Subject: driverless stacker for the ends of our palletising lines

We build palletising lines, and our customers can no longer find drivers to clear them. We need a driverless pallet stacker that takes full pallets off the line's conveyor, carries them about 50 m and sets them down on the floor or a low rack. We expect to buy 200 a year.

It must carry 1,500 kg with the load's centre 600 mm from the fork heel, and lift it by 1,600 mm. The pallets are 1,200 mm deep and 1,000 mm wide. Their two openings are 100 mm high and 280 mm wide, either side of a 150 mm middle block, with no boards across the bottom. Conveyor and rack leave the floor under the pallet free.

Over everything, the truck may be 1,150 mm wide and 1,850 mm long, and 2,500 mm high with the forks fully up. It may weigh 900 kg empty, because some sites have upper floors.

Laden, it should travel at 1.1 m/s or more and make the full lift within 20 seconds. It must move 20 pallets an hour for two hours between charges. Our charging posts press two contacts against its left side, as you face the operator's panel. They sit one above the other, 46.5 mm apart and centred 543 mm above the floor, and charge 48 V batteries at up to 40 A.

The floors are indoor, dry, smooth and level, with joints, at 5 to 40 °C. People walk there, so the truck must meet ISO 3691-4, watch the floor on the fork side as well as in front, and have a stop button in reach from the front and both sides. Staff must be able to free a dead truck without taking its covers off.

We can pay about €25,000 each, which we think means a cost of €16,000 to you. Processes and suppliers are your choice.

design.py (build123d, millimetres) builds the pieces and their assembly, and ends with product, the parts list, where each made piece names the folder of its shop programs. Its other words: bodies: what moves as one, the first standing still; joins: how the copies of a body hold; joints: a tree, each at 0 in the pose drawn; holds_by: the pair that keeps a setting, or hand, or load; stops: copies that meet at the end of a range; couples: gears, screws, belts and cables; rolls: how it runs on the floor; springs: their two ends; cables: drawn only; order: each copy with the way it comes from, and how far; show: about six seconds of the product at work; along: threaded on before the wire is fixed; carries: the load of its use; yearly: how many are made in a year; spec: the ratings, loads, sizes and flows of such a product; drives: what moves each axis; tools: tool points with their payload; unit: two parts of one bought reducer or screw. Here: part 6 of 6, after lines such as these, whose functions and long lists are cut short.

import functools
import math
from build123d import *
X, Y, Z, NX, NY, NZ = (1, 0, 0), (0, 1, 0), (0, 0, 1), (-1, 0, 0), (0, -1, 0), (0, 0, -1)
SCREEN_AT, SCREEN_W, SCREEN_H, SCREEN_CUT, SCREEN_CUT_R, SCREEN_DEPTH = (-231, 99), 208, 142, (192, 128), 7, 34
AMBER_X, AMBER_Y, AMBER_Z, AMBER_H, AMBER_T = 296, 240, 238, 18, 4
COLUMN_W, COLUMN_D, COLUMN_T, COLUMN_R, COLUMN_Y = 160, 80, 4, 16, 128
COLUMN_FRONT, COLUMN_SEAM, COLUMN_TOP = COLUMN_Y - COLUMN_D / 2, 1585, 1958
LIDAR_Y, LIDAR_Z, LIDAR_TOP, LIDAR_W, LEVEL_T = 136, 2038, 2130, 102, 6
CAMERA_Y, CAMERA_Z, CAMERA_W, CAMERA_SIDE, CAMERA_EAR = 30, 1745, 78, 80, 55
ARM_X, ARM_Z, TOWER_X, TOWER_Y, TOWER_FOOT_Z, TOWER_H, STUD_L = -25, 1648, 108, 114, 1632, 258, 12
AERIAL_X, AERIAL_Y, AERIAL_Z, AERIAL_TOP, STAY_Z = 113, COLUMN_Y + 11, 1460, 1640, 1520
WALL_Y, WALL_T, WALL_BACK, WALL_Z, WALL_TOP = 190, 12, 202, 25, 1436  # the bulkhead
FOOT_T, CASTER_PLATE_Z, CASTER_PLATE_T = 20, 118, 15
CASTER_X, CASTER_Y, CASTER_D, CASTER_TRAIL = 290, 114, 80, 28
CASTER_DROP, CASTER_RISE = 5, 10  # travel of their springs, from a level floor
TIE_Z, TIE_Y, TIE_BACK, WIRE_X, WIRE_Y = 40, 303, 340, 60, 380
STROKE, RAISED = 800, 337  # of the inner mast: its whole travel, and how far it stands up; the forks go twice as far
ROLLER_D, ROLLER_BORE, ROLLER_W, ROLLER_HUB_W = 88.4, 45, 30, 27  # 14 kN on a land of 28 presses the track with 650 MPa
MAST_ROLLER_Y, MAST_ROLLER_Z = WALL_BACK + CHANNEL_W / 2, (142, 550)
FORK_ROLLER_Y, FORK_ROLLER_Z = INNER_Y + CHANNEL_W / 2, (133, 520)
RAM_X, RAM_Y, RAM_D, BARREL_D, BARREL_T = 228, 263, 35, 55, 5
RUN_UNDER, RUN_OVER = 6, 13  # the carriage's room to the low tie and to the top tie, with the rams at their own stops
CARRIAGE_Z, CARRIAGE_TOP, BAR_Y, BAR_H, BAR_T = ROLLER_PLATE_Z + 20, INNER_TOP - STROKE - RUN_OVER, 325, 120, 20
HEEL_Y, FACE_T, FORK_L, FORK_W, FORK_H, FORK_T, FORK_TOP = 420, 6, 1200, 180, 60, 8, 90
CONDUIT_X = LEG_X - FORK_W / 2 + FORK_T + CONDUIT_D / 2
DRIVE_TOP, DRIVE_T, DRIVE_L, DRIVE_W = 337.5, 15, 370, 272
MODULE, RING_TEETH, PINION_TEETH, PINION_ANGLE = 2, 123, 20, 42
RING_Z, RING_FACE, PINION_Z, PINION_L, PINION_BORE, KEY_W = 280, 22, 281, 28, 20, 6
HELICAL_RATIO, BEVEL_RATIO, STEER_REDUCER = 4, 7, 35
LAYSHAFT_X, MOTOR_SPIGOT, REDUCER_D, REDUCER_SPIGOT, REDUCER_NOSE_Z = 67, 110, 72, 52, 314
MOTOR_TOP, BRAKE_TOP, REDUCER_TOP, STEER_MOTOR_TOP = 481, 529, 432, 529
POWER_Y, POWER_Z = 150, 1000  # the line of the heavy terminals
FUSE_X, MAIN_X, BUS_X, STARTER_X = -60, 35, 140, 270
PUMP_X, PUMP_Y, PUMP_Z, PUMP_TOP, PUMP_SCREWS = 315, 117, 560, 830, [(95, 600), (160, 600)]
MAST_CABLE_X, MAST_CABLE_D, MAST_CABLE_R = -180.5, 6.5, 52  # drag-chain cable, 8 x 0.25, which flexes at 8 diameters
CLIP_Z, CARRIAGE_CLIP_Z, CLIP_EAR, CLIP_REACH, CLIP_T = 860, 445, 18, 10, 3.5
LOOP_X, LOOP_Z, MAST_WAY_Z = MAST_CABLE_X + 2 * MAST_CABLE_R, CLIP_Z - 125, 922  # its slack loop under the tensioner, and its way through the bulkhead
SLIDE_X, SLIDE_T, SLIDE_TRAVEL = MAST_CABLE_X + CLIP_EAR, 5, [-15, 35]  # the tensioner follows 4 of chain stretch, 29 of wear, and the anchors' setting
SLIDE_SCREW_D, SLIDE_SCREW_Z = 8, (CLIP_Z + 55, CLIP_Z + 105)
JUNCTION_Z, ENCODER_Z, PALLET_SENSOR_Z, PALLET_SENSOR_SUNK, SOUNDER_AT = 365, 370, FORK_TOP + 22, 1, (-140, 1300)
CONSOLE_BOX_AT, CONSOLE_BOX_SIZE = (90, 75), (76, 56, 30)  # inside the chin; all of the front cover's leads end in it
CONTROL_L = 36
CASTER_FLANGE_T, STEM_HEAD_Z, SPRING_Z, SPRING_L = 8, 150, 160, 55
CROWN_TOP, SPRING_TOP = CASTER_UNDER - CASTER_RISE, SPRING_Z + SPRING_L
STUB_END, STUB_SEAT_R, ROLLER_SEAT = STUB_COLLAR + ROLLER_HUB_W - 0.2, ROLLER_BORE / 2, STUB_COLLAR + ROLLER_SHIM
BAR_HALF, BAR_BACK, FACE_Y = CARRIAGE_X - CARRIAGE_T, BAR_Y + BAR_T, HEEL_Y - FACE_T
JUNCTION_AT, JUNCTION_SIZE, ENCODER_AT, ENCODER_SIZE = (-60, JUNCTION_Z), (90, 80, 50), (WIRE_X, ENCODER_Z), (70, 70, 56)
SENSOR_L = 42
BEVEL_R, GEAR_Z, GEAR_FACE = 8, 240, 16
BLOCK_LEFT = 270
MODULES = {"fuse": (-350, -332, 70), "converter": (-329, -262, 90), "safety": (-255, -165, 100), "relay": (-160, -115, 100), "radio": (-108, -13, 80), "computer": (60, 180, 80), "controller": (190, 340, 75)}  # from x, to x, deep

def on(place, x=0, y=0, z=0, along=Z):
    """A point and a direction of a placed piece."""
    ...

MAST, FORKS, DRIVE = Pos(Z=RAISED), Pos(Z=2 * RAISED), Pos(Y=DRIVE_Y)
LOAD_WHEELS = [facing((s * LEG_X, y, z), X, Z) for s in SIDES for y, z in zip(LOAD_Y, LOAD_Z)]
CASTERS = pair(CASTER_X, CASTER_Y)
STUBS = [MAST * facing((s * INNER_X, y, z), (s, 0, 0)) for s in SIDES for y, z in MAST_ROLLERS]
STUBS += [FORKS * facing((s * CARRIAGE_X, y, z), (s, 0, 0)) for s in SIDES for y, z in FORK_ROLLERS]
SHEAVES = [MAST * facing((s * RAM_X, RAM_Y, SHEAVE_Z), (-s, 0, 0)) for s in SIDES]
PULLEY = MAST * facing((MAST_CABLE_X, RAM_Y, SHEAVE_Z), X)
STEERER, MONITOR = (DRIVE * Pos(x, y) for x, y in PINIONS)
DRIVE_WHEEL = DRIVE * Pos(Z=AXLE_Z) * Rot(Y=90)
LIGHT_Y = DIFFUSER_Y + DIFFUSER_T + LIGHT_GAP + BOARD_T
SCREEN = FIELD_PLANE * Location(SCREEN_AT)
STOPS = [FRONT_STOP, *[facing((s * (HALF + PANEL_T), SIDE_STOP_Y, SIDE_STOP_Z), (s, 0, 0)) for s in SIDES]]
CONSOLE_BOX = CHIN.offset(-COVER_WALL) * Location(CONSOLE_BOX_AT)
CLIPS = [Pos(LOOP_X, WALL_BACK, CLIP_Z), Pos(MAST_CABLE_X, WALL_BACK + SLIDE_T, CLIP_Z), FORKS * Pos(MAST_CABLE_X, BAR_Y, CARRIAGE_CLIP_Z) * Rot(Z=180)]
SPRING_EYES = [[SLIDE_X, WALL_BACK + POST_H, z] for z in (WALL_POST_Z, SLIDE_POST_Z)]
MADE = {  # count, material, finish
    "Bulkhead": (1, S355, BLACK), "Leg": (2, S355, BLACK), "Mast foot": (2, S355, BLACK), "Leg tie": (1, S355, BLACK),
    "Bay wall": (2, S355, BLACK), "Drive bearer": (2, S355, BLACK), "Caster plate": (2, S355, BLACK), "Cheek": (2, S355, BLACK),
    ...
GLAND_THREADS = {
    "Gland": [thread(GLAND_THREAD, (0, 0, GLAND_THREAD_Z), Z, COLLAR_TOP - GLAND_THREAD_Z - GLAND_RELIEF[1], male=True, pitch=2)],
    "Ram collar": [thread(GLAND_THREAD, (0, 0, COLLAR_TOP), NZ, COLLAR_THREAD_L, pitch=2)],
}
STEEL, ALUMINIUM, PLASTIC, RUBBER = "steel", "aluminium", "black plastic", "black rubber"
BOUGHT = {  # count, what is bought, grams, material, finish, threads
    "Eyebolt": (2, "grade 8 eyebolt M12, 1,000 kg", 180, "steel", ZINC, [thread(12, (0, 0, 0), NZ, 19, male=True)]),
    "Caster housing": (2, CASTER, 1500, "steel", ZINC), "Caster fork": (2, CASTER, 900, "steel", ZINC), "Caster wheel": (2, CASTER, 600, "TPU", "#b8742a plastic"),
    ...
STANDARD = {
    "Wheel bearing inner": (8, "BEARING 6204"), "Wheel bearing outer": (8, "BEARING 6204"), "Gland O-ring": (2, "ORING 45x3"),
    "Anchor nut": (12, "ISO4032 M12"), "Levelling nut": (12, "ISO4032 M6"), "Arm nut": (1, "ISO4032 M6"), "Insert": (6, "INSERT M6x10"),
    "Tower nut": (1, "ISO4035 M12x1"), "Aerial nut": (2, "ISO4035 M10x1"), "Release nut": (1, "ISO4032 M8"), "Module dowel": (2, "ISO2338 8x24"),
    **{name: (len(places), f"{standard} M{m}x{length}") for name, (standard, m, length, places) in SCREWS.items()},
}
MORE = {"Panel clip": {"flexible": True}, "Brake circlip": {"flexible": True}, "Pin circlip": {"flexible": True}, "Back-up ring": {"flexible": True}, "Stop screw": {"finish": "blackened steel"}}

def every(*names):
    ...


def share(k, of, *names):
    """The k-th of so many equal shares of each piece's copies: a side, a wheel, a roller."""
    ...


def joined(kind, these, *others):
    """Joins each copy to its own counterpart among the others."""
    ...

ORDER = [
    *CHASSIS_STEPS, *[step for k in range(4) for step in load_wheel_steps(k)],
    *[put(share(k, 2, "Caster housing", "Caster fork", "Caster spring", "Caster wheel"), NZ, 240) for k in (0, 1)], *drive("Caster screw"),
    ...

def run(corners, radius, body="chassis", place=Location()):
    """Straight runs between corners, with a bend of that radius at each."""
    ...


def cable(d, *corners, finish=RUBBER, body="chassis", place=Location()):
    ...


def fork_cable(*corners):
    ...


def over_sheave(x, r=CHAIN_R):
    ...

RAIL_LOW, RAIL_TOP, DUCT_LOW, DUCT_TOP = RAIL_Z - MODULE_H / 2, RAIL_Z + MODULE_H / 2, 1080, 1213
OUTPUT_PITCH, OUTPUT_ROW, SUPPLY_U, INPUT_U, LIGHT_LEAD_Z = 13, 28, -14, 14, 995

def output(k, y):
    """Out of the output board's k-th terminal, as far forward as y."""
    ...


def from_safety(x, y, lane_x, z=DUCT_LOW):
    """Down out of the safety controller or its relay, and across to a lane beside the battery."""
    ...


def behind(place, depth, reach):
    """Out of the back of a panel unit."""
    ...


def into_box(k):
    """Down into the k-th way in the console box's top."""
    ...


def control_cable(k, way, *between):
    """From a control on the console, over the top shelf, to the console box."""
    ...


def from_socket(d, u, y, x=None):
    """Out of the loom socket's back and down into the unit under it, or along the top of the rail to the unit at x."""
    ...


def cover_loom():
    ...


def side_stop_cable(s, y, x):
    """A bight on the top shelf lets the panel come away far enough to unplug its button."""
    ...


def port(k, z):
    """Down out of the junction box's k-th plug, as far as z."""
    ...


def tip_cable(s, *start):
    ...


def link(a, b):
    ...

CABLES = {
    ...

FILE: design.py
    "right amber": cable(5, *output(3, 58), (170, 58, 962), (192, 30, 930), (192, 30, AMBER_Z), (284, 22, AMBER_Z)),
    "brake supply": cable(5, *from_safety(-150, 124, -350), (-350, 124, 570), (-312, 108, 530), (-312, 108, 490), (-312, 130, 490)),
    "brake": cable(5, (-244, 145, 500), (-64, 145, 500)),
    "main coil": cable(5, *from_safety(-135, 126, MAIN_X, 1055), (MAIN_X, 126, POWER_Z + 25)),
    "lowering valve": cable(5, *from_safety(-124, 76, 206, 962), (206, 76, PUMP_Z + 42), (BLOCK_LEFT - 40, 76, PUMP_Z + 42)),
    **{f"{a} link": link(a, b) for a, b in zip(MODULES, list(MODULES)[1:])},
    "lidar": cable(8, (0, 124, LIDAR_Z), (0, 124, 1180), (MODULES["computer"][0], 124, 1180)),
    "camera": cable(6, (0, COLUMN_FRONT - 10, CAMERA_Z), (0, 104, CAMERA_Z), (0, 104, 1165), (MODULES["computer"][0], 104, 1165)),
    "signal tower": cable(5, (COLUMN_W / 2 - STUD_L, TOWER_Y, TOWER_FOOT_Z), (30, TOWER_Y, TOWER_FOOT_Z), (30, TOWER_Y, 1140), (MODULES["computer"][0], TOWER_Y, 1140)),
    **{f"aerial {s}": cable(4, (s * (COLUMN_W / 2 - STUD_L), AERIAL_Y, AERIAL_Z), (x, AERIAL_Y, AERIAL_Z), (x, AERIAL_Y, RAIL_TOP)) for s, x in ((-1, -40), (1, -25))},
    "network socket": control_cable(3, 1),
    "selector": control_cable(0, 2),
    "key switch": control_cable(1, 3),
    "USB socket": control_cable(4, 4, (262, 130, 1300), (252, 104, 1290)),
    "start button": control_cable(2, 5),
    "screen": cable(5, *behind(SCREEN * Pos(Y=-38), SCREEN_DEPTH, 30), (-125, 100, 1279), (-95, 50, 1277), *into_box(0)),
    "front stop": cable(5, *behind(STOPS[0], CONTROL_L, 22), *behind(CONSOLE_BOX, CONSOLE_BOX_SIZE[2], 36)[::-1]),
    "light strip": cable(5, (0, LIGHT_Y, LIGHT_LEAD_Z), (0, 46, LIGHT_LEAD_Z), (0, 46, 1110), *[on(CONSOLE_BOX, u, v, -22)[0] for u, v in ((-58, -55), (-58, -18), (-CONSOLE_BOX_SIZE[0] / 2, -18))]),
    "cover loom": cover_loom(),
    "stop feed": from_socket(5, -30, 88, -200),
    "key feed": from_socket(5, -21, 96, -290),
    "computer feed": from_socket(7, -11, 120),
    "controller feed": from_socket(7, 25, 120),
    "left stop": side_stop_cable(-1, 156, -245),
    "right stop": side_stop_cable(1, 163, -180),
    "sounder": cable(4, (SOUNDER_AT[0], WALL_BACK, SOUNDER_AT[1]), (SOUNDER_AT[0], 155, SOUNDER_AT[1]), (-172, 155, 1260), (-172, 155, RAIL_TOP)),
    "mast": {"d": MAST_CABLE_D, "finish": RUBBER, "through": [
        *run([(MAST_CABLE_X, 150, RAIL_LOW), (MAST_CABLE_X, 150, MAST_WAY_Z), (LOOP_X, 150, MAST_WAY_Z), (LOOP_X, WALL_BACK + CLIP_REACH, MAST_WAY_Z), (LOOP_X, WALL_BACK + CLIP_REACH, CLIP_Z + 8)], 4 * MAST_CABLE_D),
        *run([(x, WALL_BACK + CLIP_REACH, z) for x, z in ((LOOP_X, CLIP_Z - 8), (LOOP_X, LOOP_Z), (LOOP_X - MAST_CABLE_R, LOOP_Z))], MAST_CABLE_R),
        *run([(0, CLIP_REACH, -8), (0, CLIP_REACH, 8)], MAST_CABLE_R, "tensioner", CLIPS[1]),
        *over_sheave(MAST_CABLE_X, MAST_CABLE_R),
        *run([(MAST_CABLE_X, BAR_Y - CLIP_REACH, CARRIAGE_CLIP_Z + 8), (MAST_CABLE_X, BAR_Y - CLIP_REACH, JUNCTION_Z), (JUNCTION_AT[0], BAR_Y - CLIP_REACH, JUNCTION_Z), (JUNCTION_AT[0], FACE_Y - JUNCTION_SIZE[2], JUNCTION_Z)], 32, "carriage", FORKS),
    ]},
    "left tip": tip_cable(-1, *port(0, 250), (-CONDUIT_X, 400, 200)),
    "pallet sensor": fork_cable(*port(1, 205), (0, 355, 185), (0, 355, PALLET_SENSOR_Z), (0, HEEL_Y - PALLET_SENSOR_SUNK - SENSOR_L, PALLET_SENSOR_Z)),
    "right tip": tip_cable(1, *port(2, 235), (CONDUIT_X, 400, 235)),
    "height encoder": fork_cable(*port(3, 250), (5, 389, 250), (5, 389, ENCODER_Z), (WIRE_X - ENCODER_SIZE[0] / 2, 389, ENCODER_Z)),
    "draw wire": {"d": 1, "finish": STEEL, "through": [["chassis", [WIRE_X, WIRE_Y, TIE_Z + FOOT_T / 2 + 4], list(Z)], ["carriage", [WIRE_X, WIRE_Y, ENCODER_Z - ENCODER_SIZE[1] / 2 - 14 + 2 * RAISED], list(Z)]]},
}


# ================================================================ motion
def hinge(name, parent, place, axis=Z, **more):
    at, way = on(place, along=axis)
    return {"name": name, "type": "hinge", "on": parent, "moves": name, "at": list(at), "axis": list(way), **more}


TRAVEL, PAYLOAD_KG, LOAD_CENTRE = [-RAISED, STROKE - RAISED], 1500, 600
STEER_RATIO, TRACTION_RATIO, MOTOR_SPEED = STEER_REDUCER * RING_TEETH / PINION_TEETH, HELICAL_RATIO * BEVEL_RATIO, 3000 * 6  # degrees a second
RAM_AREA, WORKING_BAR, RELIEF_BAR, OIL_FLOW = 2 * math.pi * RAM_D**2 / 4, 190, 210, 5.6e6 / 60  # mm2, and mm3 a second
FORK_TRAVEL, CASTER_TRAVEL = [TRAVEL[0] - RUN_UNDER, TRAVEL[1] + RUN_OVER], [-CASTER_DROP, CASTER_RISE]
ROLLER_PARTS = ("Roller stub", "Roller shim", "Roller inner", "Thrust pad", "Pad screw")
INNER_UPRIGHTS, LINERS, BROWS = every("Left inner upright", "Right inner upright"), every("Left liner", "Right liner"), every("Left brow", "Right brow")

product = {
    "name": "Slim driverless pallet stacker",
    "yearly": 200,
    "pieces": {
        **{name: {"folder": name.lower().replace(" ", "_"), "material": material, "finish": finish, **({"threads": GLAND_THREADS[name]} if name in GLAND_THREADS else {}), **MORE.get(name, {})} for name, (_, material, finish) in MADE.items()},
        **{name: dict(zip(("bought", "grams", "material", "finish", "threads"), row[1:]), **MORE.get(name, {})) for name, row in BOUGHT.items()},
        **{name: {"bought": standard, **MORE.get(name, {})} for name, (_, standard) in STANDARD.items()},
    },
    "bodies": {
        "chassis": ["Bulkhead-1"],
        "steering": every("Slewing outer", "Gear case", "Gear case screw"),
        "traction": every("Output shaft", "Drive hub", "Drive tyre", "Wheel screw"),
        "layshaft": every("Layshaft"),
        "traction rotor": every("Traction rotor", "Coupling hub", "Coupling screw", "Coupling spider", "Input pinion", "Brake hub", "Brake circlip", "Brake disc"),
        "steering pinion": ["Reducer output-1", *share(0, 2, "Pinion", "Pinion washer", "Pinion screw")],
        "steering rotor": every("Reducer input", "Steering rotor"),
        "monitor pinion": ["Angle encoder shaft-1", *share(1, 2, "Pinion", "Pinion washer", "Pinion screw")],
        "inner mast": [
            *INNER_UPRIGHTS, *share(0, 2, *ROLLER_PARTS),
            *every("Top tie", "Low tie", "Low tie screw", "Yoke hanger", "Yoke foot", "Yoke cheek", "Yoke screw", "Plunger", "Plunger guide", "Guide screw", "Plunger screw", "Plunger washer"),
            *every("Sheave pin", "Pin circlip", "Sheave bearing inner", "Pin set screw", "Shoulder screw"),
        ],
        "carriage": [
            *share(1, 2, *ROLLER_PARTS, "Chain anchor", "Anchor nut"), *share(2, 3, "Cable clip", "Clip screw"),
            *every("Roller plate", "Crossbar", "Anchor lug", "Fork rib", "Face plate", "Fork blade", "Fork nose", "Fork conduit"),
            *every("Pallet sensor", "Sensor nut", "Fork tip sensor", "Tip socket", "Tip sensor screw", "Junction box", "Sensor plug", "Height encoder", "Carriage box screw"),
        ],
        **{f"roller {k + 1}": share(k, 8, "Roller outer") for k in range(8)},
        **{f"sheave {k + 1}": share(k, 2, "Sheave", "Sheave bearing outer") for k in (0, 1)},
        "cable pulley": every("Cable pulley"),
        "tensioner": [*every("Tensioner slide", "Slide post"), *share(1, 3, "Cable clip", "Clip screw")],
        **{f"load wheel {k + 1}": share(k, 4, "Load hub", "Load tyre", "Wheel bearing outer") for k in range(4)},
        **{f"caster {k + 1}": share(k, 2, "Caster fork") for k in (0, 1)},
        **{f"caster wheel {k + 1}": share(k, 2, "Caster wheel") for k in (0, 1)},
    },
    "joins": [
        *joined("weld", "Bulkhead", "Leg", "Mast foot", "Bay wall", "Caster plate", "Cheek", "Bay web", "Bay roof", "Battery shelf", "Top shelf", "Outer upright", "Eye plate"),
        *joined("weld", "Leg", "Mast foot", "Leg tie"),
        *joined("weld", "Bay wall", "Mast foot", "Drive bearer", "Caster plate", "Bay web", "Battery shelf", "Bay roof"),
        *joined("weld", "Cheek", "Caster plate", "Bay web", "Top shelf"),
        *joined("weld", "Shear plate", "Bay wall", "Bay web", "Cheek", "Caster plate"),
        *joined("weld", "Outer upright", "Mast foot", "Eye plate", "Panel lug"),
        *joined("overmould", "Load tyre", "Load hub"),
        *joined("press", "Wheel bearing outer", "Load hub"),
        *joined("press", "Lock pin", "Leg", "Load axle"),
        *joined("press", "Drive tyre", "Drive hub"),
        *joined("press", "Module dowel", "Drive plate"),
        *joined("snap", "Brake circlip", "Traction rotor"),
        *joined("snap", "Pin circlip", "Sheave pin"),
        *joined("press", "Gland bush", "Gland"),
        *joined("weld", "Barrel", "Ram base", "Ram collar", "Ram lug"),
        *joined("weld", "Top tie", INNER_UPRIGHTS, "Yoke hanger"),
        *joined("weld", "Yoke foot", "Yoke cheek"),
        *joined("press", "Sheave bearing outer", "Sheave"),
        *joined("weld", "Roller stub", INNER_UPRIGHTS + every("Roller plate")),
        *joined("weld", ["Crossbar-1"], "Roller plate", "Fork rib", "Anchor lug"),
        *joined("weld", ["Crossbar-2"], "Roller plate", "Fork rib"),
        *joined("weld", "Face plate", "Fork rib"),
        *joined("weld", "Fork blade", "Fork rib", "Fork nose", "Fork conduit"),
        *joined("glue", "Strap foam", "Battery strap"),
        *joined("snap", "DIN rail", "Control fuse", "Converter", "Safety controller", "Safety relay", "Radio", "Computer", "Vehicle controller"),
        *joined("weld", "Lower column", "Column flange", "Column apron"),
        *joined("weld", "Upper column", "Splice", "Head tray"),
        *joined("weld", "Head hood", "Hood tab"),
        *joined("weld", "Skirt", "Skirt post", "Sill", "Bumper carrier"),
        *joined("weld", "Skirt post", "Sill", "Bumper carrier"),
        *joined("weld", "Sill", LINERS),
        *joined("glue", "Skirt", BROWS, "Amber lamp"),
        *joined("glue", "Amber lens", "Amber lamp"),
        *joined("glue", "Safety edge", "Bumper rail"),
        *joined("glue", "Front cover", "Cover block", "Diffuser", "Console box"),
        *joined("press", "Insert", "Cover block"),  # the knurled inserts are melted in hot
        *joined("glue", "Diffuser", "Strip lens", "Round lens"),
        *joined("glue", "Name plate", "Left panel"),
        *joined("weld", "Panel clip", every("Left panel", "Right panel")),
    ],

    "joints": [
        hinge("steering", "chassis", DRIVE * Pos(Z=RING_Z), range=[-180, 180]),
        hinge("traction", "steering", DRIVE_WHEEL),
        {"name": "lift", "type": "slide", "on": "chassis", "moves": "inner mast", "at": [0, MAST_ROLLER_Y, MAST_ROLLER_Z[1] + RAISED], "axis": list(Z), "range": TRAVEL},
        {"name": "forks", "type": "slide", "on": "inner mast", "moves": "carriage", "at": [0, FORK_ROLLER_Y, FORK_ROLLER_Z[1] + 2 * RAISED], "axis": list(Z), "range": FORK_TRAVEL},
        hinge("layshaft", "steering", DRIVE * Pos(LAYSHAFT_X, 0, GEAR_Z)),
        hinge("traction rotor", "steering", DRIVE * Pos(Z=RING_Z)),
        hinge("steering pinion", "chassis", STEERER * Pos(Z=DRIVE_TOP)),
        hinge("steering rotor", "chassis", STEERER * Pos(Z=REDUCER_TOP)),
        hinge("monitor pinion", "chassis", MONITOR * Pos(Z=DRIVE_TOP)),
        *[hinge(f"roller {k + 1}", "inner mast" if k < 4 else "carriage", stub * Pos(Z=ROLLER_SEAT + ROLLER_W / 2)) for k, stub in enumerate(STUBS)],
        *[hinge(f"sheave {k + 1}", "inner mast", place) for k, place in enumerate(SHEAVES)],
        hinge("cable pulley", "inner mast", PULLEY),
        {"name": "tensioner", "type": "slide", "on": "chassis", "moves": "tensioner", "at": [SLIDE_X, WALL_BACK + SLIDE_T / 2, sum(SLIDE_SCREW_Z) / 2], "axis": list(Z), "range": SLIDE_TRAVEL, "holds_by": "load"},
        *[hinge(f"load wheel {k + 1}", "chassis", place) for k, place in enumerate(LOAD_WHEELS)],
        *[hinge(f"caster {k + 1}", "chassis", place * Pos(Z=CASTER_PLATE_Z), type="turn-slide", range={"slide": CASTER_TRAVEL}) for k, place in enumerate(CASTERS)],
        *[hinge(f"caster wheel {k + 1}", f"caster {k + 1}", place * Pos(0, CASTER_TRAIL, CASTER_D / 2), X) for k, place in enumerate(CASTERS)],
    ],
    "stops": [
        {"joint": "lift", "at": TRAVEL[0], "between": ["Plunger guide-1", "Ram base-1"]},
        {"joint": "lift", "at": TRAVEL[1], "between": ["Plunger guide-1", "Gland-1"]},
        # The carriage meets these two only with a slack or short chain
        {"joint": "forks", "at": FORK_TRAVEL[0], "between": ["Roller plate-1", "Low tie-1"]},
        {"joint": "forks", "at": FORK_TRAVEL[1], "between": ["Roller plate-1", "Top tie-1"]},
        *[{"joint": "tensioner", "at": at, "between": ["Tensioner slide-1", screw]} for at, screw in zip(SLIDE_TRAVEL[::-1], every("Slide screw"))],
        *[{"joint": f"caster {k}.slide", "at": at, "between": [f"Caster fork-{k}", f"Caster housing-{k}"]} for k in (1, 2) for at in CASTER_TRAVEL],
    ],
    "springs": [
        *[{"copy": f"Caster spring-{k + 1}", "from": ["chassis", list(on(place, z=SPRING_TOP)[0])], "to": [f"caster {k + 1}", list(on(place, z=SPRING_Z)[0])]} for k, place in enumerate(CASTERS)],
        {"copy": "Tensioner spring-1", "from": ["chassis", SPRING_EYES[0]], "to": ["tensioner", SPRING_EYES[1]]},
    ],
    "couples": [
        {"follows": "forks", "drive": "lift", "ratio": 1, "cable": True},
        {"follows": "layshaft", "drive": "traction", "ratio": BEVEL_RATIO, "between": ["Layshaft-1", "Output shaft-1"], "unit": True},
        {"follows": "traction rotor", "drive": "layshaft", "ratio": -HELICAL_RATIO, "between": ["Input pinion-1", "Layshaft-1"], "unit": True},
        {"follows": "steering pinion", "drive": "steering", "ratio": -RING_TEETH / PINION_TEETH, "between": ["Pinion-1", "Slewing outer-1"]},
        {"follows": "monitor pinion", "drive": "steering", "ratio": -RING_TEETH / PINION_TEETH, "between": ["Pinion-2", "Slewing outer-1"]},
        {"follows": "steering rotor", "drive": "steering pinion", "ratio": STEER_REDUCER, "between": ["Reducer input-1", "Reducer output-1"], "unit": True},
    ],
    "rolls": {
        "along": list(Y), "driven_by": "traction",
        "wheels": [["traction", "Drive tyre-1"], *[[f"load wheel {k + 1}", f"Load tyre-{k + 1}"] for k in range(4)], *[[f"caster wheel {k + 1}", f"Caster wheel-{k + 1}"] for k in (0, 1)]],
    },
    "drives": [
        {"joint": "steering", "by": ["Steering stator-1", "Steering rotor-1"], "rated": round(1.27 * STEER_RATIO * 0.85), "peak": round(2.5 * STEER_RATIO * 0.85), "speed": round(MOTOR_SPEED / STEER_RATIO)},
        {"joint": "traction", "by": ["Traction stator-1", "Traction rotor-1"], "rated": round(5 * TRACTION_RATIO * 0.89), "peak": round(12.5 * TRACTION_RATIO * 0.89), "speed": round(MOTOR_SPEED / TRACTION_RATIO), "brake": True, "with": "steering"},
        # Both rams lift, fed side by side, and the ratings are the pair's; the "brake" is the pump's check valve
        {"joint": "lift", "by": ["Barrel-1", "Plunger-1"], "rated": round(RAM_AREA * WORKING_BAR / 10), "peak": round(RAM_AREA * RELIEF_BAR / 10), "speed": round(OIL_FLOW / RAM_AREA), "brake": True},
    ],
    "tools": [{"on": "Fork blade-1", "at": [0, HEEL_Y + LOAD_CENTRE, FORK_TOP + 2 * RAISED], "payload_kg": PAYLOAD_KG}],
    "carries": [{"on": every("Fork blade"), "newtons": round(PAYLOAD_KG * 9.81)}],
    # 48 V: battery 51.2 V 60 Ah, 110 A and 180 A peak, through its plug, the isolator, the 150 A fuse and the main contactor to the fused bus block (25 mm2).
    #   A resistor across the contactor charges the drives' capacitors before it closes.
    #   It is charged at 40 A through the side contacts and a plug of their own; its protection board keeps them dead until a charger is on them.
    #   Traction motor, 38 A and 95 A peak: traction drive, by "traction supply" (2 x 10 mm2), "traction motor" and "traction encoder".
    #   Steering motor, 10 A and 20 A peak: steering drive, by "steering supply" (2 x 2.5 mm2) and the hybrid "steering motor" cable, which carries its encoder too.
    #   Pump motor, 60 A, ramped up under a limit of 90 A: pump controller, by "pump link", "pump return", "pump plus" and "pump minus" (16 mm2).
    #   The pump starts only at creep speed, so the most that is drawn is 90 + 38 + 20 + 5 = 153 A.
    # 24 V, 10 A: the converter, fed between fuse and main contactor by "control plus", the 10 A control fuse and "control minus"; the key switch turns it on.
    #   The links carry it, with CAN, Ethernet and the pump's enable, along the rail. Once the start button is pressed, the main contactor closes.
    #   Output board, 2 A, by "board supply" and "board inputs", switches lamps only: spot 0.4 A, light strip 0.2 A, two amber lamps 0.13 A each.
    #   The front cover's units end in the console box. "cover loom" takes them to one plug, and from its socket the five "feed" cables go to safety controller, converter, computer, vehicle controller and output board.
    #   Safety controller: three stop buttons, safety edge, two corner scanners and the rear scanner, angle encoder, "speed encoder", both height switches, sounder, and by "mast" the fork tip and pallet sensors and the height encoder.
    #     The forks count as under 150 or 300 only while the safety encoder says so and the inner mast covers that height's switch. If the two disagree, it stops the truck.
    #   Safety relay: each of its three circuits has two force-guided relays, one in the plus and one in the minus lead, which the safety controller drives and reads back at every start.
    #     Supply circuit: "main coil" 0.5 A, whose cable brings back the mirror contact. Lift circuit: "lowering valve" 1.2 A from the vehicle controller, and "pump enable".
    #     Brake circuit: "brake supply" feeds the traction drive's own brake output, and that the coil, 1.3 A, by "brake"; both cables bring back the release switch.
    #     The drive lifts the brake only once it holds torque, and sets it at every standstill. So the truck starts, waits and lifts on its brake, with the contactor closed.
    #     The coils are broken on the DC side and clamped by varistors, not diodes, so the brake is on within 50 ms.
    #   A stop takes the torque off both drives ("traction bus", "steering bus") and opens all three circuits: contactor and brake drop, the pump stops and the lowering valve shuts.
    #   The brake gives 168 N m at the wheel: with the drive's inertia 0.17 g empty, where the truck would pitch at 0.28, and laden it holds a slope of 6%.
    #   The safety controller switches the scanners' fields by speed and steering angle, and allows 0.3 m/s in bends, and with the forks leading or above 300; the drive's ramp is 0.5 m/s2.
    #   The mast is open. The rear scanner sweeps the floor under and round the forks, over the legs; mast and truck move only while all three fields are clear.
    #   The forks travel 150 up, above its beam; under that height they hide it, and they and the truck only creep, the truck body first, with the sounder on.
    #   Vehicle controller: mast limits, oil pressure, battery bus, start button, USB socket. Computer: lidar, camera, signal tower, screen, selector, network socket. Radio: two aerials.
    #   There is no fan: some 300 W of losses leave through the bulkhead, the side panels and the slots of the drive guard.
    "cables": list(CABLES.values()),
    "order": ORDER,
    "show": [
        {"light": True, "seconds": 0.3},
        {"move": {"lift": 50}, "seconds": 0.6},
        {"move": {"traction": 400}, "seconds": 1.3},
        {"move": {"lift": TRAVEL[1]}, "seconds": 1.2},
        {"move": {"lift": TRAVEL[0], "steering": 90}, "seconds": 1.6},
        {"move": {"steering": 0}, "seconds": 0.5},
        {"move": {"traction": 0, "lift": 0}, "seconds": 1.2},
    ],
    "spec": {"grams": 800000, "volts": 48, "watts": 4400, "loads": [{"in": "Barrel-1", "bar": RELIEF_BAR}, {"in": "Barrel-2", "bar": RELIEF_BAR}]},
}
